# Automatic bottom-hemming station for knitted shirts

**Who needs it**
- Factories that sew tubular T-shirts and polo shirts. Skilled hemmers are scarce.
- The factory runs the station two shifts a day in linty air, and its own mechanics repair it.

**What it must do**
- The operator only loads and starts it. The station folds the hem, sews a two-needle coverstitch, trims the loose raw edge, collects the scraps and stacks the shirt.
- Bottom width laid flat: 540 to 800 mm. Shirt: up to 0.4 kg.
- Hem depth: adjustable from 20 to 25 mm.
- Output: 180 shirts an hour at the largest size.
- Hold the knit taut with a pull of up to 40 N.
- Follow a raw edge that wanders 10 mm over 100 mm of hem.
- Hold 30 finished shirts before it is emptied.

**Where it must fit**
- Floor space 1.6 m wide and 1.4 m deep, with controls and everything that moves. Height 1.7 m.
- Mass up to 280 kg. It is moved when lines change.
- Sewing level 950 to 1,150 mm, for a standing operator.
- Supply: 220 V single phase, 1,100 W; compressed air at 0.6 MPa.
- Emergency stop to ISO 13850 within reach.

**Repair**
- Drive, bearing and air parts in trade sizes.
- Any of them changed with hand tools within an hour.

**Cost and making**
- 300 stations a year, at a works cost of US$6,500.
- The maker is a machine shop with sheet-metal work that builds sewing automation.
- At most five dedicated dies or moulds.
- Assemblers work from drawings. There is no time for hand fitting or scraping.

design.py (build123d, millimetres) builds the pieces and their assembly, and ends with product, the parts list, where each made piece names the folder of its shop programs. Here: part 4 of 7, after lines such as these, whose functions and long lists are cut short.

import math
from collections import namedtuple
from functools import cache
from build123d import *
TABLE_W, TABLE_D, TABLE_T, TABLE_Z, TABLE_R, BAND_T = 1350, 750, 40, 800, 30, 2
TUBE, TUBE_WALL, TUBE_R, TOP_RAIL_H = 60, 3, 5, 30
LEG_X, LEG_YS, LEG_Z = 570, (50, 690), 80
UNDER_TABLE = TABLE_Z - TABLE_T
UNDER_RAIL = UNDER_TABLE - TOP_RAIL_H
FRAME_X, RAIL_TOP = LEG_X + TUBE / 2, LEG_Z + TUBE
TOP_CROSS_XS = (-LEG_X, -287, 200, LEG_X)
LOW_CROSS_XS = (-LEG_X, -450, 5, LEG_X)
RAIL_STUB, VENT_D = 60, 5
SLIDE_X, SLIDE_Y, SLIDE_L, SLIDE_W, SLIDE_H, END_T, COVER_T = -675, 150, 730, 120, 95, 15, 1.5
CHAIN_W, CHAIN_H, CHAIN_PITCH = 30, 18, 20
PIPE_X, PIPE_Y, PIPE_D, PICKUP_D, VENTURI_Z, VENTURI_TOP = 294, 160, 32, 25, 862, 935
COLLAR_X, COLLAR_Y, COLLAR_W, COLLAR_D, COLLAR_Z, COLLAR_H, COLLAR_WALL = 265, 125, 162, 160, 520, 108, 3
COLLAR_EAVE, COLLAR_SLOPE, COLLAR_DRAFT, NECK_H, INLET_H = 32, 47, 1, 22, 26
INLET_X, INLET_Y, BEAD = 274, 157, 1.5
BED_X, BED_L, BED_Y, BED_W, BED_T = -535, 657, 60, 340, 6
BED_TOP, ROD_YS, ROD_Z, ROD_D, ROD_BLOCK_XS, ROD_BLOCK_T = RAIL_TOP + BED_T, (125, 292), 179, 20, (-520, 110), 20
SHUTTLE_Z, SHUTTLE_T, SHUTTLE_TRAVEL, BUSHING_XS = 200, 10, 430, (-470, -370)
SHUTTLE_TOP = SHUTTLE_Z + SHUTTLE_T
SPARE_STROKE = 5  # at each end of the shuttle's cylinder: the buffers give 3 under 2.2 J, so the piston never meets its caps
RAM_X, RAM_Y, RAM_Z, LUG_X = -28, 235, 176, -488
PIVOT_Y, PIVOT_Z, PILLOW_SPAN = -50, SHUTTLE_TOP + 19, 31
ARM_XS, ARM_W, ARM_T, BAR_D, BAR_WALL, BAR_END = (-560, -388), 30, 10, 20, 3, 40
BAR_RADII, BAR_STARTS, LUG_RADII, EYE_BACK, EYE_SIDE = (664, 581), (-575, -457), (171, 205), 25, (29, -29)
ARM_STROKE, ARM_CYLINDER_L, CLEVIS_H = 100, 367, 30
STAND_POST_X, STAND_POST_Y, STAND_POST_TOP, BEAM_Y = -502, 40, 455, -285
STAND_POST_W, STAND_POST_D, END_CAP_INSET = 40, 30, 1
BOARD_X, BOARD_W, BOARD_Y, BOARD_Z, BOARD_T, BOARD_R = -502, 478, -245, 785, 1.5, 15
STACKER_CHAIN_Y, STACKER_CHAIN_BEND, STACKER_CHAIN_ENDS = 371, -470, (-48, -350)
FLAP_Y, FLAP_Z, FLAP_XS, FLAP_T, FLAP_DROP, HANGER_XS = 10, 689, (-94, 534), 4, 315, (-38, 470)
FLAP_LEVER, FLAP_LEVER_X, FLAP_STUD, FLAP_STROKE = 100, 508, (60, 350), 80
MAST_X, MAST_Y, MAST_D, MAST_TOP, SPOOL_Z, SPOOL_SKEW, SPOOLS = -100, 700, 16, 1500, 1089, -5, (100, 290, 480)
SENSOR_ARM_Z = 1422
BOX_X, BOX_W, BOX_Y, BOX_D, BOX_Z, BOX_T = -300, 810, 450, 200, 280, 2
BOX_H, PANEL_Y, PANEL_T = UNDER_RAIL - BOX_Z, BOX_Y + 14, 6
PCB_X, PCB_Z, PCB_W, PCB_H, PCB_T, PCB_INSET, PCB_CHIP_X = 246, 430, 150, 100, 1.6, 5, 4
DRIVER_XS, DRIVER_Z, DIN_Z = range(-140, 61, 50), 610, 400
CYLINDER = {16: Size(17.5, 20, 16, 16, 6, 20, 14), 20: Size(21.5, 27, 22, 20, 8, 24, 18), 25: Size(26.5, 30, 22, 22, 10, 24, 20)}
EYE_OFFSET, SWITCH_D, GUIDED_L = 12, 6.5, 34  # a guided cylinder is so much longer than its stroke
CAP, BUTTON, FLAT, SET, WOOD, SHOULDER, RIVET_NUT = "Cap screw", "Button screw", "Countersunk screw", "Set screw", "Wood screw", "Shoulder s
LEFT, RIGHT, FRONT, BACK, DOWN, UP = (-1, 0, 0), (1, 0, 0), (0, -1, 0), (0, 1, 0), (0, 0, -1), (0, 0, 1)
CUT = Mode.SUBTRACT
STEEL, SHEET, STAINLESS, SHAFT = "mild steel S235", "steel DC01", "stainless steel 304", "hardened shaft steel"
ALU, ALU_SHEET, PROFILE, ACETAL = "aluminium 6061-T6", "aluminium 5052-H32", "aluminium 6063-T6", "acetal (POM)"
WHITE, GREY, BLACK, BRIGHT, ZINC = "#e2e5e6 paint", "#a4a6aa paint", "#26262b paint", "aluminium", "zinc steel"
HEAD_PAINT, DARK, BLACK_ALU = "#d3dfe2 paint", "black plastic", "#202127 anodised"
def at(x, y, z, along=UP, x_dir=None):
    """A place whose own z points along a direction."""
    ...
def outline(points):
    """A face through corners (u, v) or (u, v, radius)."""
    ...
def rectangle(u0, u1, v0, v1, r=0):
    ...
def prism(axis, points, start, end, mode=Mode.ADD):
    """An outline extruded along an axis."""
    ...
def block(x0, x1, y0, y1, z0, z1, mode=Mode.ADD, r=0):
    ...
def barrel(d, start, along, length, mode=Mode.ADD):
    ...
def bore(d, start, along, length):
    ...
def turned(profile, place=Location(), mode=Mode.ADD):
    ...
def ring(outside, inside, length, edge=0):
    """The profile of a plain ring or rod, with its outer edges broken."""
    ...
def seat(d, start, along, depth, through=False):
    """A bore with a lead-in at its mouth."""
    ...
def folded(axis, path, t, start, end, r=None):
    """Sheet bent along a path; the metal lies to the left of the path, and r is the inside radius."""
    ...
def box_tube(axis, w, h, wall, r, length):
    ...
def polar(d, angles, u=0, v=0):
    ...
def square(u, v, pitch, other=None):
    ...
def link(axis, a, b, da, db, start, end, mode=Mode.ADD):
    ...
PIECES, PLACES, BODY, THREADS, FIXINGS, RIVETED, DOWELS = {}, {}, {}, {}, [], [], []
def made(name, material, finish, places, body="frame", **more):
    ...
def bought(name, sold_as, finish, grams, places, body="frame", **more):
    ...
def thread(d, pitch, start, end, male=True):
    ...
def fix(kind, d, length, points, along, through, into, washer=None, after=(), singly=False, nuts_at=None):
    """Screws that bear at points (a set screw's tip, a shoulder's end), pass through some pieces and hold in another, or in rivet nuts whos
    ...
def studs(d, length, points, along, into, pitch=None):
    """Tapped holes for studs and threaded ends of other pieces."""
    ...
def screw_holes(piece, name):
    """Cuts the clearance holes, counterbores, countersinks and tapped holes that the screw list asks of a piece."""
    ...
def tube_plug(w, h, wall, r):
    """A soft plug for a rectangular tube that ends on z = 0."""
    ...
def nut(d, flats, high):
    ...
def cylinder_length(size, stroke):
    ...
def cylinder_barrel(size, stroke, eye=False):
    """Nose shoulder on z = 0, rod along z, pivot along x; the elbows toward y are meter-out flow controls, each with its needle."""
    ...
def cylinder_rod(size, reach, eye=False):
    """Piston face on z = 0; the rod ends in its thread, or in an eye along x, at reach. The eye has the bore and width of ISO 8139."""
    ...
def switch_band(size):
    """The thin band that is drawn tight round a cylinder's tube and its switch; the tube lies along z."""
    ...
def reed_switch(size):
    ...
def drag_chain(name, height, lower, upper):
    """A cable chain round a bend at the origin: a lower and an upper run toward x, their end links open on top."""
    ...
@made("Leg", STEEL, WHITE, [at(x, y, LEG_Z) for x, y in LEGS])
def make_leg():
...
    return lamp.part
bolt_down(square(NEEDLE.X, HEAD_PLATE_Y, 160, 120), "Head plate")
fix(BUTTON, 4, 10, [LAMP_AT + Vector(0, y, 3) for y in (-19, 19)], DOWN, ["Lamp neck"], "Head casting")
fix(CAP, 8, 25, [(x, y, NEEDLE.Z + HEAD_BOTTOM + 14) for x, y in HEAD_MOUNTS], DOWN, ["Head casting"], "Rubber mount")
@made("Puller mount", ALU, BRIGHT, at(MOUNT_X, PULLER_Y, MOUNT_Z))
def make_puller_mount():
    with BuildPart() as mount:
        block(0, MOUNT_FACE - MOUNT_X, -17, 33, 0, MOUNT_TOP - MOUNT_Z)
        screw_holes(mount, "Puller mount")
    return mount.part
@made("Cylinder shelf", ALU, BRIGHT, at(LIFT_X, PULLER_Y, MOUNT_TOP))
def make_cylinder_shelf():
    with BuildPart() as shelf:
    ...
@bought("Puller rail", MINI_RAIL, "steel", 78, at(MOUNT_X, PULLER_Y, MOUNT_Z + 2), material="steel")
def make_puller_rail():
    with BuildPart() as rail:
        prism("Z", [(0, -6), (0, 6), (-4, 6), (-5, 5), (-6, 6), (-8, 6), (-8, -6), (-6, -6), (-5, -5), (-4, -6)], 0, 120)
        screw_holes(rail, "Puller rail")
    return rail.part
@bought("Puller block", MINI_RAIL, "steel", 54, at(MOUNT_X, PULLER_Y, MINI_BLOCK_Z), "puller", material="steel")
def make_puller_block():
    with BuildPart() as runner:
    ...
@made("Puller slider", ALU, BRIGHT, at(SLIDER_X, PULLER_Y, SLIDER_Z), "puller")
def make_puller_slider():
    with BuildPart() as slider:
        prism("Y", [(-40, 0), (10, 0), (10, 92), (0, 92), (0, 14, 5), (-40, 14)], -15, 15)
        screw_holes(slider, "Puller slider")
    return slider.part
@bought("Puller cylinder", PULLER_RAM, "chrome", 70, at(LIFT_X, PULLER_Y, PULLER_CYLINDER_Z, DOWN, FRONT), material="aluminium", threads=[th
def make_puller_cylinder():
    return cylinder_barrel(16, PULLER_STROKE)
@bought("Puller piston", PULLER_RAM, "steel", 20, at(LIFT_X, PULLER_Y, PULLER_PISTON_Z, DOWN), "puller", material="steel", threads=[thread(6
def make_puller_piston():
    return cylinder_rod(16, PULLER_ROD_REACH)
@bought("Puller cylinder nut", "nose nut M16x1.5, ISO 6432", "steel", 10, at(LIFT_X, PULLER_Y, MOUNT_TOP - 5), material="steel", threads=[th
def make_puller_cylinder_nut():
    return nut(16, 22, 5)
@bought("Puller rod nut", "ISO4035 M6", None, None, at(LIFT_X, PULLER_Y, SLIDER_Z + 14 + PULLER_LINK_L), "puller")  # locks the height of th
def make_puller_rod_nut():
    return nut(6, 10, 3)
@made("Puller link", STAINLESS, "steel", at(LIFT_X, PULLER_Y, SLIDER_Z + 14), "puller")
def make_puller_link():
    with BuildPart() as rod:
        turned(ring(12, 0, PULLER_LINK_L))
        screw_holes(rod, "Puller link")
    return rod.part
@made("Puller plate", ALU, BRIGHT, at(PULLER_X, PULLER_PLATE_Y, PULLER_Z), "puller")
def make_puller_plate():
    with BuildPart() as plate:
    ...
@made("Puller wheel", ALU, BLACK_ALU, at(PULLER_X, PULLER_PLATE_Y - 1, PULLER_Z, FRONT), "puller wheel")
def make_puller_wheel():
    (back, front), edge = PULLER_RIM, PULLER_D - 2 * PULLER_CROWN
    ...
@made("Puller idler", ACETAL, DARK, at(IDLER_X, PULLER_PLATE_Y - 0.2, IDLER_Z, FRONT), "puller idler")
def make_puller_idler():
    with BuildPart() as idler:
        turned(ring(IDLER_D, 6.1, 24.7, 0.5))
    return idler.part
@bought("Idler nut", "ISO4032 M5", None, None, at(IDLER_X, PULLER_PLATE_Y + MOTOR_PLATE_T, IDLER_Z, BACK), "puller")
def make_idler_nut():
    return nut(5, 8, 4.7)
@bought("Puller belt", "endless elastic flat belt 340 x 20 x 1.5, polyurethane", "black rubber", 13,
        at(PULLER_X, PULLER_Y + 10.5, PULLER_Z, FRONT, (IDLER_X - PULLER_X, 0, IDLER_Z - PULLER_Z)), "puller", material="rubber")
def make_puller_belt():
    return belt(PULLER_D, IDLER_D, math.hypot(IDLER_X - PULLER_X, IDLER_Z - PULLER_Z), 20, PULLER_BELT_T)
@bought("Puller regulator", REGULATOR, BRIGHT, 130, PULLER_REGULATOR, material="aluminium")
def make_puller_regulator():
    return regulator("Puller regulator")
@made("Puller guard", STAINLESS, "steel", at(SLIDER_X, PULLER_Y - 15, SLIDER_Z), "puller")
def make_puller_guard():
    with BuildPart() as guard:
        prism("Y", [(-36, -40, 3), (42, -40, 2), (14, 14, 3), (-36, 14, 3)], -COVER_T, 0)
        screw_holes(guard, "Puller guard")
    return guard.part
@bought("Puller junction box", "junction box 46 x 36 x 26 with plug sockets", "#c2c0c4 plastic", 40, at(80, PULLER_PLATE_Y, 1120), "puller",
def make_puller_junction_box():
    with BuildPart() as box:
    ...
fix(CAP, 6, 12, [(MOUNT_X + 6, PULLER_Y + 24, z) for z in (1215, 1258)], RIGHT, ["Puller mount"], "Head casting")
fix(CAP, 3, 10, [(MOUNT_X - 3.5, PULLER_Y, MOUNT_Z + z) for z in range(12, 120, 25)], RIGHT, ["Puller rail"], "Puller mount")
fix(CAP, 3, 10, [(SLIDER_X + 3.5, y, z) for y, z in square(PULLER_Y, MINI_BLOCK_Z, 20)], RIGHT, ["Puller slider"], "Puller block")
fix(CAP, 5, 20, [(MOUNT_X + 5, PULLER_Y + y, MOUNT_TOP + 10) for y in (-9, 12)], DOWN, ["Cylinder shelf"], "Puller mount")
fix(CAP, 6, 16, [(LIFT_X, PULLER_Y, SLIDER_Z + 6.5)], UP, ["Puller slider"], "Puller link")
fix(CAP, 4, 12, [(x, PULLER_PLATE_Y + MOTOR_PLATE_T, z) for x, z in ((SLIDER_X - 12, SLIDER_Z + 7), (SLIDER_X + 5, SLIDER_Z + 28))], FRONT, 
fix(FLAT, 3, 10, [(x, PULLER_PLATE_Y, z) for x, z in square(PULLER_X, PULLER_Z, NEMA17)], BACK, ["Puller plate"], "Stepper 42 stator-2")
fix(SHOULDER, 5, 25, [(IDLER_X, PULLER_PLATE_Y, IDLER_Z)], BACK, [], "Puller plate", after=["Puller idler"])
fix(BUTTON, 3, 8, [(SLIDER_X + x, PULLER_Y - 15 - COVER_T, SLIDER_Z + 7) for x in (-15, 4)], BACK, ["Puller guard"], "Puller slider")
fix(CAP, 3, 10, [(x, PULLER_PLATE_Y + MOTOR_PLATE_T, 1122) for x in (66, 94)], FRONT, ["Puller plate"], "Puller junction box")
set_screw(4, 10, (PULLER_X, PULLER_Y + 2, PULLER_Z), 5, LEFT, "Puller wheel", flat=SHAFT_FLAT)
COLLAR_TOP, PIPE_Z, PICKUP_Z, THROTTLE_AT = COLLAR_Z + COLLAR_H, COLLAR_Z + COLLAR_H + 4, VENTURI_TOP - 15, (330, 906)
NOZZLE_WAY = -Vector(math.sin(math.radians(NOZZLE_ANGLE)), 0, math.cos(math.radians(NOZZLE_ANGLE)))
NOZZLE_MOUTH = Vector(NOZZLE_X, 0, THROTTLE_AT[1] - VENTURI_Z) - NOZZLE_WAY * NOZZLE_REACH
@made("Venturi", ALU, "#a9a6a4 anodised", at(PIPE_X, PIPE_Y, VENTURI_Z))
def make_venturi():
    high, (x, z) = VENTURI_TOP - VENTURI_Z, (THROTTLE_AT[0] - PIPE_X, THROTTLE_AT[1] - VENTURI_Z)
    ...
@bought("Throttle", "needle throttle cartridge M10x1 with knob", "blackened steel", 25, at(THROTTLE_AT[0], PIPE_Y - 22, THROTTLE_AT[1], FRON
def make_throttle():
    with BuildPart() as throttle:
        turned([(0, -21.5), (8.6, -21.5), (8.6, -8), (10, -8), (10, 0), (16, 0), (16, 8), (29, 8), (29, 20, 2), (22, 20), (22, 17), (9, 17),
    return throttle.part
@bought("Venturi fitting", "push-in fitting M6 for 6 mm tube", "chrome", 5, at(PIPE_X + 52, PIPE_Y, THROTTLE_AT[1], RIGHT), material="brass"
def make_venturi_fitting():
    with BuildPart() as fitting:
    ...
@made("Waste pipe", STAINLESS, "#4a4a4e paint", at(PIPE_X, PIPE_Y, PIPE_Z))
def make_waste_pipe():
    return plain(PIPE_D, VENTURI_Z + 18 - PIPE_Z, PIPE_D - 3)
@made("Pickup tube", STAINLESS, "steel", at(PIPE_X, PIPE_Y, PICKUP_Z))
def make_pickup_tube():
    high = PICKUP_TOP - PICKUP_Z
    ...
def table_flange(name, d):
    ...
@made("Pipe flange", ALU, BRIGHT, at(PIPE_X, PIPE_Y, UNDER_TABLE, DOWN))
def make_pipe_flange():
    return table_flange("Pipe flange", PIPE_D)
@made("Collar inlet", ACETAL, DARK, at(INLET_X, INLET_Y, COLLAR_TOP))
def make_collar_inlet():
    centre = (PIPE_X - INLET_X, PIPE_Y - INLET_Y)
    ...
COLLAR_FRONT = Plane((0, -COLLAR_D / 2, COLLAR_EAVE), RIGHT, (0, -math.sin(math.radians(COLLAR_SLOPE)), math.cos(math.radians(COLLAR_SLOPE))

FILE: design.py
def neck(inset):
    w, d = COLLAR_W / 2 - inset, COLLAR_D / 2 - inset
    return rectangle(-w, w, -d, d, 28 - inset)


def collar_hood(inset):
    """The collar's body: a drafted, rounded box with a sloping front and two hips."""
    lean = (NECK_H + COLLAR_H - inset) * math.tan(math.radians(COLLAR_DRAFT))
    hood = Solid.make_loft([(Pos(0, 0, z) * outline(neck(side))).outer_wire() for z, side in ((-NECK_H, inset), (COLLAR_H - inset, inset + lean))], ruled=True)
    hips = [Plane((side * 60, -COLLAR_D / 2, COLLAR_EAVE), z_dir=(side * 0.6, -0.45, 0.66)) for side in (-1, 1)]
    for plane in (COLLAR_FRONT, *hips):
        hood = hood.split(plane.offset(-inset), Keep.BOTTOM)
    return hood


def collar_bead():
    """A rim that the bag's cord can't slip over"""
    return Solid.make_loft([(Pos(0, 0, z - NECK_H) * outline(neck(inset - BEAD))).outer_wire() for z, inset in ((0, 0), (3, 0.2))], ruled=True)


def window(grow):
    return outline([(-54 - grow, 13 - grow, 3), (54 + grow, 13 - grow, 3), (33 + grow, 74 + grow, 3), (-33 - grow, 74 + grow, 3)])


@made("Waste collar", "ABS", "#3f56a8 plastic", at(COLLAR_X, COLLAR_Y, COLLAR_Z))
def make_waste_collar():
    opening = [(Pos(0, 0, z) * (COLLAR_FRONT * window(grow))).outer_wire() for z, grow in ((-6, -6.4), (1, -6))]
    with BuildPart() as collar:
        add(collar_hood(0))
        add(collar_bead())
        add(collar_hood(COLLAR_WALL), mode=CUT)
        add(Solid.make_loft(opening, ruled=True), mode=CUT)
        bore(PIPE_D - 4, (PIPE_X - COLLAR_X, PIPE_Y - COLLAR_Y, COLLAR_H), DOWN, COLLAR_WALL + 1)
        screw_holes(collar, "Waste collar")
    return collar.part


@made("Collar window", "acrylic", "#9a9fe0 plastic", Pos(COLLAR_X, COLLAR_Y, COLLAR_Z) * Location(COLLAR_FRONT))
def make_collar_window():
    with BuildPart() as pane:
        extrude(window(0), 2, dir=UP)
    return pane.part


# The bag: z under the collar, x from and to, y from and to, corner radius
BAG_ROWS = [(-100, -77, 78, -95, 45, 45), (-200, -76, 86, -114, 0, 48), (-290, -62, 87, -128, -52, 34), (-360, -18, 78, -141, -110, 14), (-408, 44, 58, -144, -136, 3.5)]


WASTE_BAG, CORD_D = "drawstring waste bag for sewing suction units", 4


@bought("Bag cord", WASTE_BAG, "#1257b4 fabric", 5, at(COLLAR_X, COLLAR_Y, COLLAR_Z - 1 - CORD_D), material="cord")
def make_bag_cord():
    with BuildPart() as cord:
        prism("Z", neck(-BEAD - 1.2), 0, CORD_D)
        prism("Z", neck(0.4), 0, CORD_D, CUT)
    return cord.part

@bought("Waste bag", WASTE_BAG, "#1257b4 fabric", 90, at(COLLAR_X, COLLAR_Y, COLLAR_Z), material="fabric")
def make_waste_bag():
    def sack(inset):
        rows = [(z + inset * (z < -400), rectangle(x0 + inset, x1 - inset, y0 + inset, y1 - inset, r - inset)) for z, x0, x1, y0, y1, r in BAG_ROWS]
        return Solid.make_loft([(Pos(0, 0, z) * outline(points)).outer_wire() for z, points in [(-NECK_H - 1, neck(inset - BEAD - 1.2)), *rows]])

    with BuildPart() as bag:
        add(sack(0))
        add(sack(1.2), mode=CUT)
        extrude(Pos(0, 0, -NECK_H - 1) * (outline(neck(-BEAD - 1.2)) - outline(neck(-BEAD))), NECK_H - CORD_D, dir=UP)
    return bag.part


studs(10, 8, [(THROTTLE_AT[0], PIPE_Y - 22, THROTTLE_AT[1])], BACK, "Venturi", pitch=1)
studs(6, 5, [(PIPE_X + 52, PIPE_Y, THROTTLE_AT[1])], LEFT, "Venturi")
fix(SET, 5, 6, [Vector(PIPE_X, PIPE_Y, VENTURI_Z) + NOZZLE_MOUTH + NOZZLE_WAY * 8], NOZZLE_WAY, [], "Venturi")  # plugs the nozzle's drilling, with thread sealant
fix(WOOD, 4, 25, [(x, y, UNDER_TABLE - 6) for x, y in polar(PIPE_D + 30, (60, 180, 300), PIPE_X, PIPE_Y)], UP, ["Pipe flange"], "Table")
set_screw(6, 8, (PIPE_X, PIPE_Y, UNDER_TABLE - 20), PIPE_D, RIGHT, "Pipe flange", "Waste pipe")
set_screw(5, 6, (PIPE_X, PIPE_Y, VENTURI_Z + 9), PIPE_D, FRONT, "Venturi", "Waste pipe")
set_screw(5, 8, (PIPE_X, PIPE_Y, VENTURI_TOP - 7), PICKUP_D, FRONT, "Venturi", "Pickup tube")
set_screw(6, 12, (PIPE_X, PIPE_Y, COLLAR_TOP + 15), PIPE_D, FRONT, "Collar inlet", "Waste pipe")
fix(CAP, 4, 16, [(x, y, COLLAR_TOP - COLLAR_WALL) for x, y in polar(64, (120, 180, 250), INLET_X, INLET_Y)], UP, ["Waste collar"], "Collar inlet")


# ---------------------------------------------------------------- stacker
SHUTTLE_STROKE, BLOCK_TOP = SHUTTLE_TRAVEL + 2 * SPARE_STROKE, SHUTTLE_Z - 2
RAM_L, PISTON_X = cylinder_length(25, SHUTTLE_STROKE), RAM_X + CYLINDER[25].cap_l + SPARE_STROKE
RAM_REACH = PISTON_X - LUG_X + 15
# The flow controls hold the swing arm to 90 degrees a second, 0.7 J, which the air cushions take up at both ends.
SHUTTLE_RAM = f"air cylinder ISO 6432 25 x {SHUTTLE_STROKE} with magnet, cushions and flow controls"
ARM_RAM = "air cylinder ISO 6432 25 x 100 with magnet, adjustable cushions, flow controls with bleed buttons, long rod, rod eye and clevis foot"
ARMS = ("swing", "clamp")


@made("Stacker bed", STEEL, ZINC, at(BED_X, BED_Y, RAIL_TOP))
def make_stacker_bed():
    with BuildPart() as bed:
        block(0, BED_L, 0, BED_W, 0, BED_T, r=4)
        screw_holes(bed, "Stacker bed")
    return bed.part


@made("Rod block", ALU, BRIGHT, [at(x, RAM_Y, BED_TOP) for x in ROD_BLOCK_XS])
def make_rod_block():
    high, middle = BLOCK_TOP - BED_TOP, RAM_Z - BED_TOP
    with BuildPart() as holder:
        prism("X", [(ROD_YS[0] - RAM_Y - 40, 0), (ROD_YS[1] - RAM_Y + 22, 0), (ROD_YS[1] - RAM_Y + 22, high, 3), (17, high, 3), (17, middle - 13.25, 12), (-17, middle - 13.25, 12), (-17, high, 3),
                    (ROD_YS[0] - RAM_Y - 40, high, 3)], -ROD_BLOCK_T / 2, ROD_BLOCK_T / 2)
        for y in ROD_YS:
            seat(ROD_D + 0.02, (-ROD_BLOCK_T / 2, y - RAM_Y, ROD_Z - BED_TOP), RIGHT, ROD_BLOCK_T, through=True)
        screw_holes(holder, "Rod block")
    return holder.part


@made("Guide rod", SHAFT, "chrome", [at(ROD_BLOCK_XS[0] - ROD_BLOCK_T / 2, y, ROD_Z, RIGHT) for y in ROD_YS])
def make_guide_rod():
    return plain(ROD_D, ROD_BLOCK_XS[1] - ROD_BLOCK_XS[0] + ROD_BLOCK_T)


@bought("Rod buffer", "polyurethane shaft buffer 20 x 36 x 15", "#a8a22c rubber", 13, [at(x, y, ROD_Z, RIGHT) for y in ROD_YS for x in (ROD_BLOCK_XS[0] + 10, ROD_BLOCK_XS[1] - 25)], material="rubber")
def make_rod_buffer():
    with BuildPart() as buffer:
        turned(ring(36, ROD_D - 0.5, 15, 2))
    return buffer.part


BUSHINGS = [(x, y) for y in ROD_YS for x in BUSHING_XS]


@bought("Ball bushing", "linear ball bushing block SC20UU", BRIGHT, 260, [at(x, y, ROD_Z) for x, y in BUSHINGS], "shuttle", material="aluminium")
def make_ball_bushing():
    with BuildPart() as bushing:
        prism("X", [(-27, 21), (-27, -9), (-16, -20), (16, -20), (27, -9), (27, 21)], -25, 25)
        bore(ROD_D + 0.04, (-25, 0, 0), RIGHT, 50)
        screw_holes(bushing, "Ball bushing")
    return bushing.part


@made("Ram bracket", ALU, BRIGHT, at(RAM_X, RAM_Y, BED_TOP))
def make_ram_bracket():
    with BuildPart() as bracket:
        block(-12, 0, -25, 25, 0, BLOCK_TOP - BED_TOP)
        bore(22.5, (0, 0, RAM_Z - BED_TOP), LEFT, 12)
        screw_holes(bracket, "Ram bracket")
    return bracket.part


@bought("Shuttle cylinder", SHUTTLE_RAM, "chrome", 520, at(RAM_X, RAM_Y, RAM_Z, LEFT, DOWN), material="aluminium", threads=[thread(22, 1.5, (0, 0, 22), (0, 0, 0))])
def make_shuttle_cylinder():
    return cylinder_barrel(25, SHUTTLE_STROKE)


@bought("Shuttle piston", SHUTTLE_RAM, "chrome", 340, at(PISTON_X, RAM_Y, RAM_Z, LEFT), "shuttle", material="steel", threads=[thread(10, 1.25, (0, 0, RAM_REACH), (0, 0, RAM_REACH - 22))])
def make_shuttle_piston():
    return cylinder_rod(25, RAM_REACH)


@bought("Shuttle cylinder nut", "nose nut M22x1.5, ISO 6432", "steel", 25, at(RAM_X - 12, RAM_Y, RAM_Z, LEFT), material="steel", threads=[thread(22, 1.5, (0, 0, 0), (0, 0, 8), male=False)])
def make_shuttle_cylinder_nut():
    return nut(22, 30, 8)


@bought("Shuttle rod nut", "ISO4035 M10x1.25", None, None, at(LUG_X, RAM_Y, RAM_Z, RIGHT), "shuttle")
def make_shuttle_rod_nut():
    return nut(10, 16, 5)


@made("Shuttle lug", ALU, BRIGHT, at(LUG_X, RAM_Y, RAM_Z), "shuttle")
def make_shuttle_lug():
    with BuildPart() as lug:
        block(-15, 0, -20, 20, -14, SHUTTLE_Z - RAM_Z)
        screw_holes(lug, "Shuttle lug")
    return lug.part


@bought("Shuttle valve", "quick exhaust and flow control block G1/8", "steel", 120, at(-94, 180, BED_TOP), material="aluminium")
def make_shuttle_valve():
    with BuildPart() as valve:
        block(-44, 44, -12, 12, 0, 4, r=2)
        block(-30, 30, -12, 12, 4, 34, r=2)
        for x in (-16, 16):
            barrel(12, (x, 0, 34), UP, 9)
            barrel(11, (x, 12, 22), BACK, 8)
        screw_holes(valve, "Shuttle valve")
    return valve.part


SHUTTLE_X = BUSHING_XS[1] + 31


@made("Shuttle", ALU, BRIGHT, at(SHUTTLE_X, PIVOT_Y, SHUTTLE_Z), "shuttle")
def make_shuttle():
    with BuildPart() as shuttle:  # notched round the frame's leg
        prism("Z", [(-265, -42, 4), (0, -42, 4), (0, 438, 4), (-61, 438, 4), (-61, 386, 6), (-215, 386, 4), (-215, 138, 4), (-195, 138, 6), (-195, 64, 6), (-265, 64, 4)], 0, SHUTTLE_T)
        screw_holes(shuttle, "Shuttle")
    return shuttle.part


@bought("Stacker chain", "one-piece flexible cable chain 18 x 30, R32", DARK, 180, at(STACKER_CHAIN_BEND, STACKER_CHAIN_Y, (BED_TOP + SHUTTLE_TOP + CHAIN_H) / 2), material="TPE")
def make_stacker_chain():
    return drag_chain("Stacker chain", SHUTTLE_TOP + CHAIN_H - BED_TOP, *(x - STACKER_CHAIN_BEND for x in STACKER_CHAIN_ENDS))


PILLOWS = [(x + side * PILLOW_SPAN, side) for x in ARM_XS for side in (-1, 1)]


@bought("Pillow block", "pillow block bearing KP001, 12 mm", "steel", 75, [Pos(x, PIVOT_Y, PIVOT_Z) * Rot(0, 0, 90 + 90 * side) for x, side in PILLOWS], "shuttle", material="zinc")
def make_pillow_block():
    with BuildPart() as pillow:
        block(-8, 8, -35.5, 35.5, -19, -13, r=7)
        prism("X", [(-20, -14), (20, -14), (18.5, 19, 17), (-18.5, 19, 17)], -7, 7)
        barrel(19, (-8, 0, 0), RIGHT, 8 + PILLOW_SPAN - ARM_W / 2 - 0.2)
        bore(12.04, (-10, 0, 0), RIGHT, 30)
        screw_holes(pillow, "Pillow block")
    return pillow.part


PIVOTS = [Pos(x, PIVOT_Y, PIVOT_Z) for x in ARM_XS]
ARM_FOOT, LUG_W = 14, 40


@made("Arm shaft", SHAFT, "steel", [p * at(-PILLOW_SPAN - 9, 0, 0, RIGHT) for p in PIVOTS], list(ARMS))
def make_arm_shaft():
    return plain(12, 2 * PILLOW_SPAN + 18)


@made("Arm hub", ALU, BRIGHT, PIVOTS, list(ARMS))
def make_arm_hub():
    with BuildPart() as hub:
        prism("X", [(-12, -12, 3), (17, -12, 3), (17, 58, 3), (ARM_T / 2, 58), (ARM_T / 2, ARM_FOOT - 4.5, 4.5), (-12, ARM_FOOT - 4.5, 3)], -ARM_W / 2, ARM_W / 2)
        seat(12.02, (-ARM_W / 2, 0, 0), RIGHT, ARM_W, through=True)
        screw_holes(hub, "Arm hub")
    return hub.part


def stacker_arm(name, k):
    with BuildPart() as arm:
        block(-ARM_W / 2, ARM_W / 2, -ARM_T / 2, ARM_T / 2, 0, BAR_RADII[k] - ARM_FOOT + 6)
        screw_holes(arm, name)
    return arm.part


@made("Swing arm", STAINLESS, "#8d8e88 stainless steel", PIVOTS[0] * Pos(0, 0, ARM_FOOT), "swing")
def make_swing_arm():
    return stacker_arm("Swing arm", 0)


@made("Clamp arm", STAINLESS, "#8d8e88 stainless steel", PIVOTS[1] * Pos(0, 0, ARM_FOOT), "clamp")
def make_clamp_arm():
    return stacker_arm("Clamp arm", 1)


BAR_FORWARD = (ARM_T + BAR_D) / 2
BARS = [at(x, PIVOT_Y - BAR_FORWARD, PIVOT_Z + r, RIGHT) for x, r in zip(BAR_STARTS, BAR_RADII)]


@made("Swing bar", STAINLESS, "chrome", BARS[0], "swing")
def make_swing_bar():
    return plain(BAR_D, BAR_END - BAR_STARTS[0], BAR_D - 2 * BAR_WALL)


@made("Clamp bar", STAINLESS, "chrome", BARS[1], "clamp")
def make_clamp_bar():
    return plain(BAR_D, BAR_END - BAR_STARTS[1], BAR_D - 2 * BAR_WALL)


@bought("Bar plug", "ribbed soft plug for 20 x 3 tube", "#b4b6ba rubber", 3, [p * end for p, x in zip(BARS, BAR_STARTS) for end in (Rot(180, 0, 0), Pos(0, 0, BAR_END - x))],
        ["swing", "swing", "clamp", "clamp"], material="rubber")
def make_bar_plug():
    ribs = BAR_D - 2 * BAR_WALL + 0.6
    with BuildPart() as plug:
        turned([(0, 0), (10, 0), (10, -11), (13, -11), (ribs, -10), (ribs, 0), (BAR_D, 0), (BAR_D, 3, 2), (0, 3)])
    return plug.part


LUGS = [p * Pos(0, 0, r) * Rot(0, 0 if side > 0 else 180, 0) for p, r, side in zip(PIVOTS, LUG_RADII, EYE_SIDE)]


@made("Arm lug", ALU, BRIGHT, LUGS, list(ARMS))
def make_arm_lug():
    with BuildPart() as lug:
        block(-LUG_W / 2, LUG_W / 2, ARM_T / 2, EYE_BACK + 10, -10, 10)
        screw_holes(lug, "Arm lug")
    return lug.part


@made("Arm strap", ALU, BRIGHT, LUGS, list(ARMS))
def make_arm_strap():
    with BuildPart() as strap:
        block(-LUG_W / 2, LUG_W / 2, -ARM_T / 2 - 6, -ARM_T / 2, -10, 10)
        screw_holes(strap, "Arm strap")
    return strap.part


# Each arm's cylinder lies between an eye behind the arm and a clevis on the shuttle.
EYES = [Vector(x + side, PIVOT_Y + EYE_BACK, PIVOT_Z + r) for x, side, r in zip(ARM_XS, EYE_SIDE, LUG_RADII)]
CLEVISES = [Vector(e.X, e.Y + math.sqrt(ARM_CYLINDER_L ** 2 - (e.Z - SHUTTLE_TOP - CLEVIS_H) ** 2), SHUTTLE_TOP + CLEVIS_H) for e in EYES]
ARM_WAYS = [(e - c).normalized() for e, c in zip(EYES, CLEVISES)]
ARM_BARRELS = [at(*(c + w * (cylinder_length(25, ARM_STROKE) + EYE_OFFSET)), w, RIGHT) for c, w in zip(CLEVISES, ARM_WAYS)]
ARM_PISTON = CYLINDER[25].cap_l + CYLINDER[25].piston + EYE_OFFSET


@bought("Clevis foot", ARM_RAM, ZINC, 85, [Pos(c) for c in CLEVISES], "shuttle", material="steel")
def make_clevis_foot():
    with BuildPart() as clevis:
        block(-19, 19, -24, 24, -CLEVIS_H, 3 - CLEVIS_H, r=3)
        for x in (-11.2, 8.2):
            prism("X", [(-15, 2 - CLEVIS_H), (15, 2 - CLEVIS_H), (8, 8, 7), (-8, 8, 7)], x, x + 3)
        barrel(8, (-14, 0, 0), RIGHT, 28)
        screw_holes(clevis, "Clevis foot")
    return clevis.part


@bought("Arm cylinder", ARM_RAM, "chrome", 230, ARM_BARRELS, ["swing barrel", "clamp barrel"], material="aluminium")
def make_arm_cylinder():
    return cylinder_barrel(25, ARM_STROKE, eye=True)


@bought("Arm piston", ARM_RAM, "chrome", 250, [at(*(c + w * ARM_PISTON), w, LEFT) for c, w in zip(CLEVISES, ARM_WAYS)], ["swing piston", "clamp piston"], material="steel")
def make_arm_piston():
    return cylinder_rod(25, ARM_CYLINDER_L - ARM_PISTON, eye=True)


# Reed switches: shuttle at home and out, each arm upright
REED_25, REED_20 = (f"reed switch 24 V with M8 plug and band clamp for {size} bore" for size in (25, 20))
SWITCH_BODIES = ["frame", "frame", "swing barrel", "clamp barrel"]
SWITCH_SEATS = [*(at(PISTON_X + CYLINDER[25].piston / 2 + x, RAM_Y, RAM_Z, RIGHT) for x in (0, SHUTTLE_TRAVEL)),
                *(p * Pos(0, 0, 40 - cylinder_length(25, ARM_STROKE)) for p in ARM_BARRELS)]


@bought("Switch band", REED_25, "steel", 2.3, SWITCH_SEATS, SWITCH_BODIES, material="stainless steel", flexible=True)
def make_switch_band():
    return switch_band(25)


@bought("Cylinder switch", REED_25, DARK, 1.5, SWITCH_SEATS, SWITCH_BODIES, material="PA6")
def make_cylinder_switch():
    return reed_switch(25)


STAND_FOOT_T, BEAM, BEAM_TOP = 8, 30, BOARD_Z - BOARD_T
STRUT_X, STRUT_RISE = STAND_POST_X + 20 + BEAM / 2, STAND_POST_Y + 5 - BEAM_Y
STRUT_L = STRUT_RISE * math.sqrt(2)


@made("Stand foot", STEEL, WHITE, at(STAND_POST_X, STAND_POST_Y, SHUTTLE_TOP), "shuttle")
def make_stand_foot():
    with BuildPart() as foot:
        block(-20, 45, -42, 42, 0, STAND_FOOT_T, r=4)
        bore(VENT_D + 3, (0, 0, 0), UP, STAND_FOOT_T)  # drain
        screw_holes(foot, "Stand foot")
    return foot.part


@made("Stand post", STEEL, WHITE, at(STAND_POST_X, STAND_POST_Y, SHUTTLE_TOP + STAND_FOOT_T), "shuttle")
def make_stand_post():
    with BuildPart() as post:
        box_tube("Z", STAND_POST_W, STAND_POST_D, TUBE_WALL, TUBE_R, STAND_POST_TOP - SHUTTLE_TOP - STAND_FOOT_T)
    return post.part


@made("Stand strut", STEEL, WHITE, at(STRUT_X, BEAM_Y + STRUT_RISE, BEAM_TOP - BEAM - STRUT_RISE, (0, -1, 1)), "shuttle")
def make_stand_strut():
    with BuildPart() as strut:
        box_tube("Z", BEAM, BEAM, TUBE_WALL, TUBE_R, STRUT_L + BEAM)
        prism("X", [(-BEAM, STRUT_L + BEAM), (BEAM, STRUT_L - BEAM), (BEAM, STRUT_L + BEAM)], -BEAM, BEAM, CUT)  # mitred level under the beam
    return strut.part


@made("Stand beam", STEEL, WHITE, at(BOARD_X + 8, BEAM_Y, BEAM_TOP - BEAM / 2), "shuttle")
def make_stand_beam():
    with BuildPart() as beam:
        box_tube("X", BEAM, BEAM, 2, 3, BOARD_W - 16)
        screw_holes(beam, "Stand beam")
    return beam.part


def end_cap(w, h, vented=False):
    """A plate that is welded all round onto a tube's end, and keeps it square where the strut laps the post"""
    u, v = w / 2 - END_CAP_INSET, h / 2 - END_CAP_INSET
    with BuildPart() as cap:
        block(-u, u, -v, v, 0, TUBE_WALL, r=TUBE_R - END_CAP_INSET)
        if vented:
            bore(VENT_D, (0, 0, 0), UP, TUBE_WALL)
    return cap.part


@made("Post cap", STEEL, WHITE, at(STAND_POST_X, STAND_POST_Y, STAND_POST_TOP), "shuttle")
def make_post_cap():
    return end_cap(STAND_POST_W, STAND_POST_D)

@made("Strut cap", STEEL, WHITE, PLACES["Stand strut"][0] * Rot(180, 0, 0), "shuttle")
def make_strut_cap():
    return end_cap(BEAM, BEAM, vented=True)


@bought("Beam plug", "ribbed soft plug for 30 x 30 x 2 tube", "#dfe2e3 rubber", 5,
        [at(BOARD_X + x, BEAM_Y, BEAM_TOP - BEAM / 2, way) for x, way in ((8, LEFT), (BOARD_W - 8, RIGHT))], "shuttle", material="rubber")
def make_beam_plug():
    return tube_plug(BEAM, BEAM, 2, 3)


@made("Stacking board", SHEET, "#34343e paint", at(BOARD_X, BOARD_Y, BOARD_Z), "shuttle")
def make_stacking_board():
    hem, slope = Vector(0, -117, -142), Vector(0, -37, -142).normalized()
    with BuildPart() as board:
        folded("X", [(0, -36), (0, 0), (-80, 0), (hem.Y, hem.Z)], BOARD_T, 0, BOARD_W, r=BOARD_R)
        fillet([e for e in board.edges() if e.length < 2 * BOARD_T and abs((e.center() - hem).dot(slope)) < 0.01], 22)
        screw_holes(board, "Stacking board")
    return board.part


def arm_angle(reached):
    """The angle at which an arm, swinging forward, first meets a condition."""
    return next(a / 100 for a in range(9000) if reached(a / 100 + 0.01))


def swung(y, z, angle):
    c, s = math.cos(math.radians(angle)), math.sin(math.radians(angle))
    return PIVOT_Y + y * c - z * s, PIVOT_Z + y * s + z * c


SWING_RANGE = arm_angle(lambda a: math.dist(swung(EYE_BACK, LUG_RADII[0], a), (CLEVISES[0].Y, CLEVISES[0].Z)) > ARM_CYLINDER_L + ARM_STROKE)
CLAMP_RANGE = arm_angle(lambda a: math.dist(swung(-BAR_FORWARD, BAR_RADII[1], a), (BOARD_Y - BOARD_R - BOARD_T, BOARD_Z - BOARD_R - BOARD_T)) < BOARD_R + BOARD_T + BAR_D / 2)

to_frame(BUTTON, 6, 20, [(x, BED_Y + 10, BED_TOP) for x in (-450, -149, 60)], DOWN, ["Stacker bed"], "Bottom rail-1", BED_T)
for k, x in ((2, LOW_CROSS_XS[1]), (3, LOW_CROSS_XS[2])):
    to_frame(BUTTON, 6, 20, [(x, 335, BED_TOP)], DOWN, ["Stacker bed"], f"Bottom cross rail-{k}", BED_T)
for k, x in enumerate(ROD_BLOCK_XS):
    fix(FLAT, 6, 20, [(x, y, RAIL_TOP) for y in (97, 180, 268)], UP, ["Stacker bed"], f"Rod block-{k + 1}")
    for y in ROD_YS:
        set_screw(6, 8, (x, y, ROD_Z), ROD_D, UP, f"Rod block-{k + 1}", "Guide rod")
fix(FLAT, 6, 20, [(RAM_X - 6, RAM_Y + y, RAIL_TOP) for y in (-17, 17)], UP, ["Stacker bed"], "Ram bracket")
fix(CAP, 4, 10, [(x, 180, BED_TOP + 4) for x in (-133, -55)], DOWN, ["Shuttle valve"], "Stacker bed")
studs(10, 15, [(LUG_X, RAM_Y, RAM_Z)], LEFT, "Shuttle lug", pitch=1.25)
fix(CAP, 5, 20, [(LUG_X - 7.5, RAM_Y + y, SHUTTLE_TOP) for y in (-13, 13)], DOWN, ["Shuttle"], "Shuttle lug")
for k, (x, y) in enumerate(BUSHINGS):
    fix(FLAT, 6, 20, [(*p, SHUTTLE_TOP) for p in square(x, y, 40)], DOWN, ["Shuttle"], f"Ball bushing-{k + 1}")  # SC20UU: M6 on a 40 square
for k, (x, _) in enumerate(PILLOWS):
    fix(CAP, 6, 16, [(x, PIVOT_Y + y, SHUTTLE_TOP + 6) for y in (-28, 28)], DOWN, [f"Pillow block-{k + 1}"], "Shuttle")
for k, (x, arm) in enumerate(zip(ARM_XS, ("Swing arm", "Clamp arm"))):
    fix(BUTTON, 5, 20, [(x, PIVOT_Y - ARM_T / 2, PIVOT_Z + z) for z in (25, 48)], BACK, [arm], f"Arm hub-{k + 1}")
    set_screw(6, 10, (x, PIVOT_Y, PIVOT_Z), 12, BACK, f"Arm hub-{k + 1}", f"Arm shaft-{k + 1}")
    fix(BUTTON, 5, 25, [(x + u, PIVOT_Y - ARM_T / 2 - 6, PIVOT_Z + LUG_RADII[k]) for u in (-8, 8)], BACK, [f"Arm strap-{k + 1}", arm], f"Arm lug-{k + 1}")
    way = math.copysign(1, EYE_SIDE[k])
    fix(SHOULDER, 8, 16, [(x + way * LUG_W / 2, EYES[k].Y, EYES[k].Z)], (-way, 0, 0), [], f"Arm lug-{k + 1}", after=[f"Arm piston-{k + 1}"])
    fix(BUTTON, 4, 12, [(CLEVISES[k].X + u, CLEVISES[k].Y + 19, SHUTTLE_TOP + 3) for u in (-14, 14)], DOWN, [f"Clevis foot-{k + 1}"], "Shuttle")
fix(CAP, 6, 16, [(STAND_POST_X + x, STAND_POST_Y + y, SHUTTLE_TOP + STAND_FOOT_T) for x in (-10, 35) for y in (-32, 32)], DOWN, ["Stand foot"], "Shuttle", singly=True)
fix(BUTTON, 4, 12, [(BOARD_X + x, BEAM_Y, BOARD_Z) for x in (70, BOARD_W / 2, BOARD_W - 70)], DOWN, ["Stacking board"], "Stand beam", nuts_at=BOARD_T)
fix(BUTTON, 4, 8, [(STACKER_CHAIN_ENDS[0] - 13, STACKER_CHAIN_Y + y, BED_TOP + 3) for y in (-7, 7)], DOWN, ["Stacker chain"], "Stacker bed")
fix(BUTTON, 4, 10, [(STACKER_CHAIN_ENDS[1] - 13, STACKER_CHAIN_Y + y, SHUTTLE_TOP + 3) for y in (-7, 7)], DOWN, ["Stacker chain"], "Shuttle")


# ---------------------------------------------------------------- cloth flap under the table
FLAP_CLAMP_XS, FLAP_CYLINDER_X = (FLAP_XS[0] + 8, FLAP_XS[1] - 8), FLAP_LEVER_X - 14
FLAP_EYE, FLAP_FOOT = Vector(FLAP_CYLINDER_X, FLAP_Y + FLAP_LEVER, FLAP_Z), Vector(FLAP_CYLINDER_X, *FLAP_STUD)
FLAP_WAY, FLAP_BARREL_L = (FLAP_EYE - FLAP_FOOT).normalized(), cylinder_length(20, FLAP_STROKE) + EYE_OFFSET
FLAP_PISTON = FLAP_BARREL_L - CYLINDER[20].cap_l
ROD_FLAT = 1
FLAP_RAM = "air cylinder ISO 6432 20 x 80 with magnet, adjustable cushions, flow controls, long rod and rod eye"
FLAP_RANGE = arm_angle(lambda a: math.dist(polar(2 * FLAP_LEVER, [-a], FLAP_Y, FLAP_Z)[0], FLAP_STUD) < (FLAP_EYE - FLAP_FOOT).length - FLAP_STROKE)


@made("Flap hanger", ALU, BRIGHT, [at(x, FLAP_Y, FLAP_Z) for x in HANGER_XS])
def make_flap_hanger():
    with BuildPart() as hanger:
        block(-15, 15, -10, 10, -13, UNDER_TABLE - FLAP_Z - 2)
        seat(14, (-15, 0, 0), RIGHT, 30, through=True)
        screw_holes(hanger, "Flap hanger")
    return hanger.part


@bought("Flap bush", "bronze-backed plain bush 12 x 14 x 30", "bronze", 9, [at(x - 15, FLAP_Y, FLAP_Z, RIGHT) for x in HANGER_XS], material="bronze")
def make_flap_bush():
    return plain(14.03, 30, 12.06)


@made("Flap rod", SHAFT, "chrome", at(FLAP_XS[0], FLAP_Y, FLAP_Z, RIGHT), "flap")
def make_flap_rod():
    with BuildPart() as rod:
        turned(ring(12, 0, FLAP_XS[1] - FLAP_XS[0]))
        for x, turn in ((FLAP_CLAMP_XS[0], 90), (FLAP_CLAMP_XS[1], 90), (FLAP_LEVER_X, 180)):  # flats under the set screws
            with Locations(Rot(0, 0, turn) * Pos(6, 0, x - FLAP_XS[0])):
                Box(2 * ROD_FLAT, 12, 10, mode=CUT)
    return rod.part


@bought("Flap collar", "shaft collar 12 x 19 x 12", "steel", 15, [at(HANGER_XS[0] - 27.2, FLAP_Y, FLAP_Z, RIGHT), at(HANGER_XS[0] + 15.2, FLAP_Y, FLAP_Z, RIGHT)], "flap", material="steel")
def make_flap_collar():
    with BuildPart() as collar:
        turned(ring(19, 12.03, 12, 0.5))
        screw_holes(collar, "Flap collar")
    return collar.part


@made("Flap clamp", ALU, BRIGHT, [at(x, FLAP_Y, FLAP_Z) for x in FLAP_CLAMP_XS], "flap")
def make_flap_clamp():
    with BuildPart() as clamp:
        block(-7.5, 7.5, -10, 10, -48, 18)
        seat(12.02, (-7.5, 0, 0), RIGHT, 15, through=True)
        screw_holes(clamp, "Flap clamp")
    return clamp.part


@made("Flap", "PC", "clear", at(FLAP_XS[0], FLAP_Y - 10, FLAP_Z), "flap")
def make_flap():
    wide = FLAP_XS[1] - FLAP_XS[0]
    with BuildPart() as flap:  # stepped to let the shuttle pass
        prism("Y", [(-2, -17, 3), (-2, -55, 3), (82, -55, 10), (82, -235, 6), (166, -235, 10), (166, -FLAP_DROP, 6), (wide + 2, -FLAP_DROP, 6), (wide + 2, -17, 3)], -FLAP_T, 0)
        screw_holes(flap, "Flap")
    return flap.part


@made("Flap lever", ALU, BRIGHT, at(FLAP_LEVER_X, FLAP_Y, FLAP_Z), "flap")
def make_flap_lever():
    with BuildPart() as lever:
        block(-6, 6, -17, FLAP_LEVER + 11, -10, 10)
        seat(12.02, (-6, 0, 0), RIGHT, 12, through=True)
        screw_holes(lever, "Flap lever")
    return lever.part


@bought("Flap cylinder", FLAP_RAM, "chrome", 170, at(*(FLAP_FOOT + FLAP_WAY * FLAP_BARREL_L), FLAP_WAY, RIGHT), "flap barrel", material="aluminium")
def make_flap_cylinder():
    return cylinder_barrel(20, FLAP_STROKE, eye=True)


@bought("Flap piston", FLAP_RAM, "chrome", 130, at(*(FLAP_FOOT + FLAP_WAY * FLAP_PISTON), FLAP_WAY, RIGHT), "flap piston", material="steel")
def make_flap_piston():
    return cylinder_rod(20, (FLAP_EYE - FLAP_FOOT).length - FLAP_PISTON, eye=True)


FLAP_SWITCH = PLACES["Flap cylinder"][0] * Pos(0, 0, -38)  # the flap hangs


@bought("Flap switch band", REED_20, "steel", 2, FLAP_SWITCH, "flap barrel", material="stainless steel", flexible=True)
def make_flap_switch_band():
    return switch_band(20)


@bought("Flap switch", REED_20, DARK, 1.5, FLAP_SWITCH, "flap barrel", material="PA6")
def make_flap_switch():
    return reed_switch(20)


FLAP_STUD_L = LEG_X - TUBE / 2 - FLAP_CYLINDER_X - 10


@made("Cylinder stud", STEEL, WHITE, at(LEG_X - TUBE / 2, *FLAP_STUD, LEFT))
def make_cylinder_stud():
    with BuildPart() as stud:
        turned(ring(16, 0, FLAP_STUD_L))
        screw_holes(stud, "Cylinder stud")
    return stud.part


HOOK_Y, HOOK_Z, HOOK_REACH, HOOK_D, HOOK_R, HOOK_RISE, HOOK_TIP = LEG_YS[0], 700, 34, 5, 8, 30, 18


@made("Hose hook", STEEL, WHITE, at(FRAME_X, HOOK_Y, HOOK_Z))
def make_hose_hook():
    with BuildPart() as hook:
        with BuildLine():
            (x, z), = polar(2 * HOOK_TIP, [HOOK_RISE], HOOK_REACH)
            FilletPolyline((0, 0, 0), (HOOK_REACH, 0, 0), (x, 0, z), radius=HOOK_R)
        with BuildSketch(Plane.YZ):
            Circle(HOOK_D / 2)
        sweep()
    return hook.part


AIR_GUN, HOSE_X, HOSE_TOP, HOSE_TURNS = "coiled air hose 8 mm with hanging eye and blow gun", FRAME_X + 20, HOOK_Z - 26, 28


@bought("Coiled hose", AIR_GUN, "#e01a18 plastic", 190, at(HOSE_X, HOOK_Y, HOSE_TOP), material="polyurethane")
def make_coiled_hose():
    with BuildPart() as hose:
        turned([(0, 0), *(p for k in range(HOSE_TURNS) for p in ((26, -8 * k), (35, -8 * k - 0.6, 3), (35, -8 * k - 7.4, 3))), (26, -8 * HOSE_TURNS), (18, -8 * HOSE_TURNS), (18, -6), (0, -6)])
        link("X", (0, 22), (0, 2), 21, 8, -2, 2)
        bore(13, (-3, 0, 22), RIGHT, 6)
    return hose.part


@bought("Blow gun", AIR_GUN, "chrome", 90, at(HOSE_X + 9, HOOK_Y, HOSE_TOP - 8 * HOSE_TURNS, DOWN), material="zinc")
def make_blow_gun():
    with BuildPart() as gun:
        turned([(0, 0), (12, 0), (12, 8), (17, 10), (17, 38, 3), (8, 42), (6, 58), (0, 58)])
        prism("X", [(7, 12), (20, 4), (22, 7), (7, 20)], -4, 4)
    return gun.part


to_frame(CAP, 5, 30, [(x + u, FLAP_Y - 10, UNDER_RAIL + TOP_RAIL_H / 2) for x in HANGER_XS for u in (-8, 8)], BACK, ["Flap hanger"], "Top rail-1", 20)
fix(BUTTON, 4, 12, [(x, FLAP_Y - 10 - FLAP_T, FLAP_Z - z) for x in FLAP_CLAMP_XS for z in (26, 41)], BACK, ["Flap"], "Flap clamp")
for k, x in enumerate(FLAP_CLAMP_XS):
    set_screw(6, 10, (x, FLAP_Y, FLAP_Z), 12, UP, f"Flap clamp-{k + 1}", flat=ROD_FLAT)
for k, x in enumerate((-21.2, 21.2)):
    set_screw(4, 4, (HANGER_XS[0] + x, FLAP_Y, FLAP_Z), 12, FRONT, f"Flap collar-{k + 1}")
set_screw(6, 10, (FLAP_LEVER_X, FLAP_Y, FLAP_Z), 12, FRONT, "Flap lever", flat=ROD_FLAT)
fix(SHOULDER, 6, 16, [(FLAP_LEVER_X - 6, FLAP_EYE.Y, FLAP_Z)], RIGHT, [], "Flap lever", after=["Flap piston"])
fix(SHOULDER, 6, 20, [(FLAP_CYLINDER_X + 10, *FLAP_STUD)], RIGHT, [], "Cylinder stud", after=["Flap cylinder"])


# ---------------------------------------------------------------- thread stand
SPOOL_BAR, SPOOL_BAR_T = Pos(MAST_X, MAST_Y, 0) * Rot(0, 0, SPOOL_SKEW), 15
SPOOL_PLACES = [SPOOL_BAR * Pos(0, -y, SPOOL_Z + SPOOL_BAR_T) for y in SPOOLS]
GUIDE_BAR_Z, SENSOR_ARM_Y, SENSOR_ARM_L, THREAD_CONE = MAST_TOP - SPOOL_BAR_T, MAST_Y - 17, 290, "cone of polyester sewing thread, 5000 m"


@made("Mast flange", ALU, BRIGHT, at(MAST_X, MAST_Y, TABLE_Z))
def make_mast_flange():
    return table_flange("Mast flange", MAST_D)


@made("Mast", SHAFT, "steel", at(MAST_X, MAST_Y, TABLE_Z))
def make_mast():
    return plain(MAST_D, MAST_TOP - TABLE_Z)


def mast_bar(name, eyes):
    with BuildPart() as bar:
        block(-15, 15, -SPOOLS[-1] - 15, 20, 0, SPOOL_BAR_T)
        bore(MAST_D + 0.25, (0, 0, 0), UP, SPOOL_BAR_T)
        for y in eyes:
            seat(5, (0, -y, SPOOL_BAR_T), DOWN, SPOOL_BAR_T, through=True)
        screw_holes(bar, name)
    return bar.part


@made("Spool bar", ALU, BRIGHT, SPOOL_BAR * Pos(0, 0, SPOOL_Z))
def make_spool_bar():
    return mast_bar("Spool bar", [])


@made("Thread guide bar", ALU, BRIGHT, SPOOL_BAR * Pos(0, 0, GUIDE_BAR_Z))  # above the cones
def make_thread_guide_bar():
    return mast_bar("Thread guide bar", SPOOLS)


@bought("Spool pin", "ROD M6x175", None, None, [p * Pos(0, 0, 145) for p in SPOOL_PLACES])
def make_spool_pin():
    with BuildPart() as pin:
        barrel(6, (0, 0, 0), DOWN, 175)
    return pin.part


@bought("Spool nut", "ISO4032 M6", None, None, [p * Pos(0, 0, z) for z in (-SPOOL_BAR_T - 5.2, 3) for p in SPOOL_PLACES])
def make_spool_nut():
    return nut(6, 10, 5.2)


@bought("Spool dish", "spool dish 132 for thread stands", "#b9b09a plastic", 45, SPOOL_PLACES, material="PP")
def make_spool_dish():
    with BuildPart() as dish:
        turned([(6.5, 0), (126, 0, 3), (132, 7), (128, 7), (123, 3), (6.5, 3)])
    return dish.part


@bought("Thread cone", THREAD_CONE, "#f0f0ee fabric", 150, [p * Pos(0, 0, 3) for p in SPOOL_PLACES], material="fabric", prop=True)
def make_thread_cone():
    with BuildPart() as cone:
        turned([(44, 0), (74, 0, 3), (58, 98, 5), (28, 98)])
    return cone.part


@bought("Cone core", THREAD_CONE, "#13698e plastic", 12, [p * Pos(0, 0, 3) for p in SPOOL_PLACES], material="PP", prop=True)
def make_cone_core():
    with BuildPart() as core:
        turned([(41, 0), (44, 0), (28, 98), (26, 112, 8), (6.6, 112), (6.6, 109), (20, 109), (25, 98)])
    return core.part


@made("Cross clamp", ALU, BRIGHT, at(MAST_X, MAST_Y, SENSOR_ARM_Z))
def make_cross_clamp():
    with BuildPart() as clamp:
        block(-12.5, 12.5, -32, 18, -12.5, 12.5)
        bore(MAST_D + 0.25, (0, 0, -12.5), UP, 25)
        bore(10.1, (-12.5, SENSOR_ARM_Y - MAST_Y, 0), RIGHT, 25)
        screw_holes(clamp, "Cross clamp")
    return clamp.part


@made("Sensor arm", STAINLESS, "steel", at(MAST_X - 14, SENSOR_ARM_Y, SENSOR_ARM_Z, RIGHT))
def make_sensor_arm():
    return plain(10, SENSOR_ARM_L)


THREAD_SENSOR_X = MAST_X - 14 + SENSOR_ARM_L


@bought("Thread sensor", "thread break sensor, 3 eyelets, 24 V, for a 10 mm rod", "#dcdce2 plastic", 80, at(THREAD_SENSOR_X, SENSOR_ARM_Y, SENSOR_ARM_Z), material="ABS")
def make_thread_sensor():
    with BuildPart() as sensor:
        prism("Y", [(-32, -26, 3), (24, -26, 3), (46, -16, 3), (46, 12, 3), (-32, 12, 3)], -16, 16)
        bore(10.1, (-32, 0, 0), RIGHT, 32)
        for x in (-18, 0, 18):
            bore(5, (x, -16, -16), BACK, 32)
        screw_holes(sensor, "Thread sensor")
    return sensor.part


to_frame(CAP, 6, 60, [(x, y, TABLE_Z + 6) for x, y in polar(MAST_D + 30, (20, 160, 270), MAST_X, MAST_Y)], DOWN, ["Mast flange", "Table"], "Top rail-2", TABLE_T + 6)
set_screw(6, 8, (MAST_X, MAST_Y, TABLE_Z + 20), MAST_D, BACK, "Mast flange", "Mast")
for z, bar in ((SPOOL_Z, "Spool bar"), (GUIDE_BAR_Z, "Thread guide bar")):
    set_screw(6, 10, (MAST_X, MAST_Y, z + SPOOL_BAR_T / 2), MAST_D, Plane(SPOOL_BAR).y_dir, bar, "Mast")
studs(6, SPOOL_BAR_T, [p.position for p in SPOOL_PLACES], DOWN, "Spool bar")
set_screw(6, 10, (MAST_X, MAST_Y, SENSOR_ARM_Z), MAST_D, BACK, "Cross clamp", "Mast")
set_screw(6, 10, (MAST_X, SENSOR_ARM_Y, SENSOR_ARM_Z), 10, FRONT, "Cross clamp", "Sensor arm")
set_screw(4, 6, (THREAD_SENSOR_X - 16, SENSOR_ARM_Y, SENSOR_ARM_Z), 10, UP, "Thread sensor")


# ---------------------------------------------------------------- control box; all that is in it
BOX_END, BOX_BACK, PANEL_FACE, LIP = BOX_X + BOX_W, BOX_Y + BOX_D, PANEL_Y + PANEL_T, 22
PANEL_X, PANEL_W, PANEL_Z, PANEL_H = BOX_X + 35, BOX_W - 70, BOX_Z + 30, BOX_H - 60
PANEL_POSTS = [(x, z) for x in (PANEL_X + 12, 105, PANEL_X + PANEL_W - 80) for z in (PANEL_Z + 12, PANEL_Z + PANEL_H - 12)]
BOX_SCREW_YS, BOX_TAB_EDGE = (510, 610), 18
BOX_TOP_HOLES, BOX_FLOOR_HOLES = [(-180, 590), (60, 590), (380, 590)], [(-200, 600), (440, 600)]
FAN_AT, EXHAUST_AT, MAIN_SWITCH_AT, SERVICE_UNIT_AT, VALVES_AT, HUB_AT = (560, 640), (520, 350), (600, 670), (520, 600), (466, 500), (270, 340)
FAN_PITCH, FAN_T, FILTER_T = 71.5, 25, 10


@made("Box shell", SHEET, GREY, at(BOX_X, BOX_Y, BOX_Z))
def make_box_shell():
    with BuildPart() as shell:
        folded("X", [(BOX_D, BOX_H), (0, BOX_H), (0, 0), (BOX_D, 0)], BOX_T, 0, BOX_W)
        front, rear = (y - BOX_Y for y in BOX_SCREW_YS)  # a tab hangs the switch end on the frame's end rail
        block(BOX_W - LIP, TOP_CROSS_XS[3] + BOX_TAB_EDGE - BOX_X, front - BOX_TAB_EDGE, rear + BOX_TAB_EDGE, BOX_H - BOX_T, BOX_H, r=6)
        for x, y in BOX_TOP_HOLES:
            bore(40, (x - BOX_X, y - BOX_Y, BOX_H), DOWN, BOX_T)
        for (x, y), d in zip(BOX_FLOOR_HOLES, (16.4, 40)):
            bore(d, (x - BOX_X, y - BOX_Y, 0), UP, BOX_T)
        for x, z in PANEL_POSTS:
            bore(7.1, (x - BOX_X, 0, z - BOX_Z), BACK, BOX_T)
        screw_holes(shell, "Box shell")
    return shell.part


def box_end(name, inward, openings):
    """An end wall with a lip for the door; its outer face lies on x = 0."""
    path = [(0, 2 * BOX_T), (0, BOX_D), (inward * LIP, BOX_D)]
    with BuildPart() as wall:
        folded("Z", path[::-inward], BOX_T, BOX_T, BOX_H - BOX_T)
        openings()
        screw_holes(wall, name)
    return wall.part


def vents(y, z, count):
    for k in range(count):
        dz = 10 * k - 5 * (count - 1)
        link("X", (y - BOX_Y - 28, z - BOX_Z + dz), (y - BOX_Y + 28, z - BOX_Z + dz), 6, 6, -BOX_T, BOX_T, CUT)


@made("Box fan end", SHEET, GREY, at(BOX_X, BOX_Y, BOX_Z))
def make_box_fan_end():
    return box_end("Box fan end", 1, lambda: vents(*FAN_AT, 6))


@made("Box switch end", SHEET, GREY, at(BOX_END, BOX_Y, BOX_Z))
def make_box_switch_end():
    def openings():
        vents(*EXHAUST_AT, 6)
        bore(22.4, (0, MAIN_SWITCH_AT[0] - BOX_Y, MAIN_SWITCH_AT[1] - BOX_Z), LEFT, BOX_T)

    return box_end("Box switch end", -1, openings)


@made("Box door", SHEET, GREY, at(BOX_X, BOX_BACK, BOX_Z))
def make_box_door():
    with BuildPart() as door:
        folded("X", [(20, BOX_H - 2), (0, BOX_H - 2), (0, 2), (20, 2)], COVER_T, 0, BOX_W)
        screw_holes(door, "Box door")
    return door.part


@bought("Panel standoff", "STANDOFF M4x14", None, None, [at(x, BOX_Y, z, BACK) for x, z in PANEL_POSTS])
def make_panel_standoff():
    return plain(7.1, PANEL_Y - BOX_Y, 4)


PCB_POSTS, PCB_Y = square(PCB_X, PCB_Z, PCB_W - 2 * PCB_INSET, PCB_H - 2 * PCB_INSET), PANEL_Y + 14


@made("Mounting panel", ALU_SHEET, BRIGHT, at(PANEL_X, PANEL_Y, PANEL_Z))
def make_mounting_panel():
    with BuildPart() as panel:
        prism("Y", rectangle(0, PANEL_W, 0, PANEL_H, 3), 0, PANEL_T)
        for x, z in PCB_POSTS:
            bore(4.2, (x - PANEL_X, 0, z - PANEL_Z), BACK, PANEL_T)
        screw_holes(panel, "Mounting panel")
    return panel.part


# Earth: every conductor has a clamp of its own on the bar, and a stud of its own on a masked patch of the panel, the box's floor, its door and the frame.
# A stud is locked by a toothed washer and a nut; a second nut holds the tinned lug.
EARTH_AT, FLOOR_EARTH, DOOR_EARTH, FRAME_EARTH, EARTH_BAR_AT = (130, PANEL_Z + 40), (140, 560), (140, BOX_Z + 70), (TOP_CROSS_XS[2], 420), (100, DIN_Z + 40)
EARTH_STUDS = [at(EARTH_AT[0], PANEL_FACE, EARTH_AT[1], BACK), at(*FLOOR_EARTH, BOX_Z + BOX_T), at(DOOR_EARTH[0], BOX_BACK, DOOR_EARTH[1], FRONT)]
TOOTHED_T, EARTH_NUT_H, LUG_T, LUG_L, EARTH_WAYS = 0.7, 5.2, 0.8, 18, range(-25, 26, 10)
EARTH_LUGS = [*(p * Pos(0, 0, TOOTHED_T + EARTH_NUT_H) * Rot(0, 0, 180) for p in EARTH_STUDS), at(*FRAME_EARTH, UNDER_RAIL, DOWN, LEFT)]


@bought("Toothed washer", "toothed lock washer DIN 6797 A 6.4", ZINC, 0.4, EARTH_STUDS, material="steel")
def make_toothed_washer():
    return plain(11, TOOTHED_T, 6.4)


@bought("Earth nut", "ISO4032 M6", None, None, [p * Pos(0, 0, z) for z in (TOOTHED_T, TOOTHED_T + EARTH_NUT_H + LUG_T) for p in EARTH_STUDS])
def make_earth_nut():
    return nut(6, 10, EARTH_NUT_H)


@bought("Earth lug", "ring terminal M6 for 2.5 mm2, tinned", "steel", 1.5, EARTH_LUGS, material="copper")
def make_earth_lug():
    with BuildPart() as lug:
        link("Z", (0, 0), (LUG_L - 6, 0), 11, 4, 0, LUG_T)
        barrel(4, (LUG_L - 8, 0, 2.2), RIGHT, 8)
        bore(6.4, (0, 0, 0), UP, LUG_T)
    return lug.part


@bought("Earth bar", "earth terminal bar, 6 ways, 2.5 mm2", "brass", 45, at(EARTH_BAR_AT[0], PANEL_FACE, EARTH_BAR_AT[1]), material="brass")
def make_earth_bar():
    with BuildPart() as bar:
        block(-5, 5, 0, 3, -44, 44)
        block(-5, 5, 3, 14, -32, 32)
        for z in EARTH_WAYS:
            bore(4, (-5, 8, z), RIGHT, 10)
            barrel(6, (0, 14, z), BACK, 3)
        screw_holes(bar, "Earth bar")
    return bar.part


@bought("Board standoff", "STANDOFF M3x14", None, None, [at(x, PANEL_Y, z, BACK) for x, z in PCB_POSTS])
def make_board_standoff():
    return plain(4.2, PCB_Y - PANEL_Y, 3)
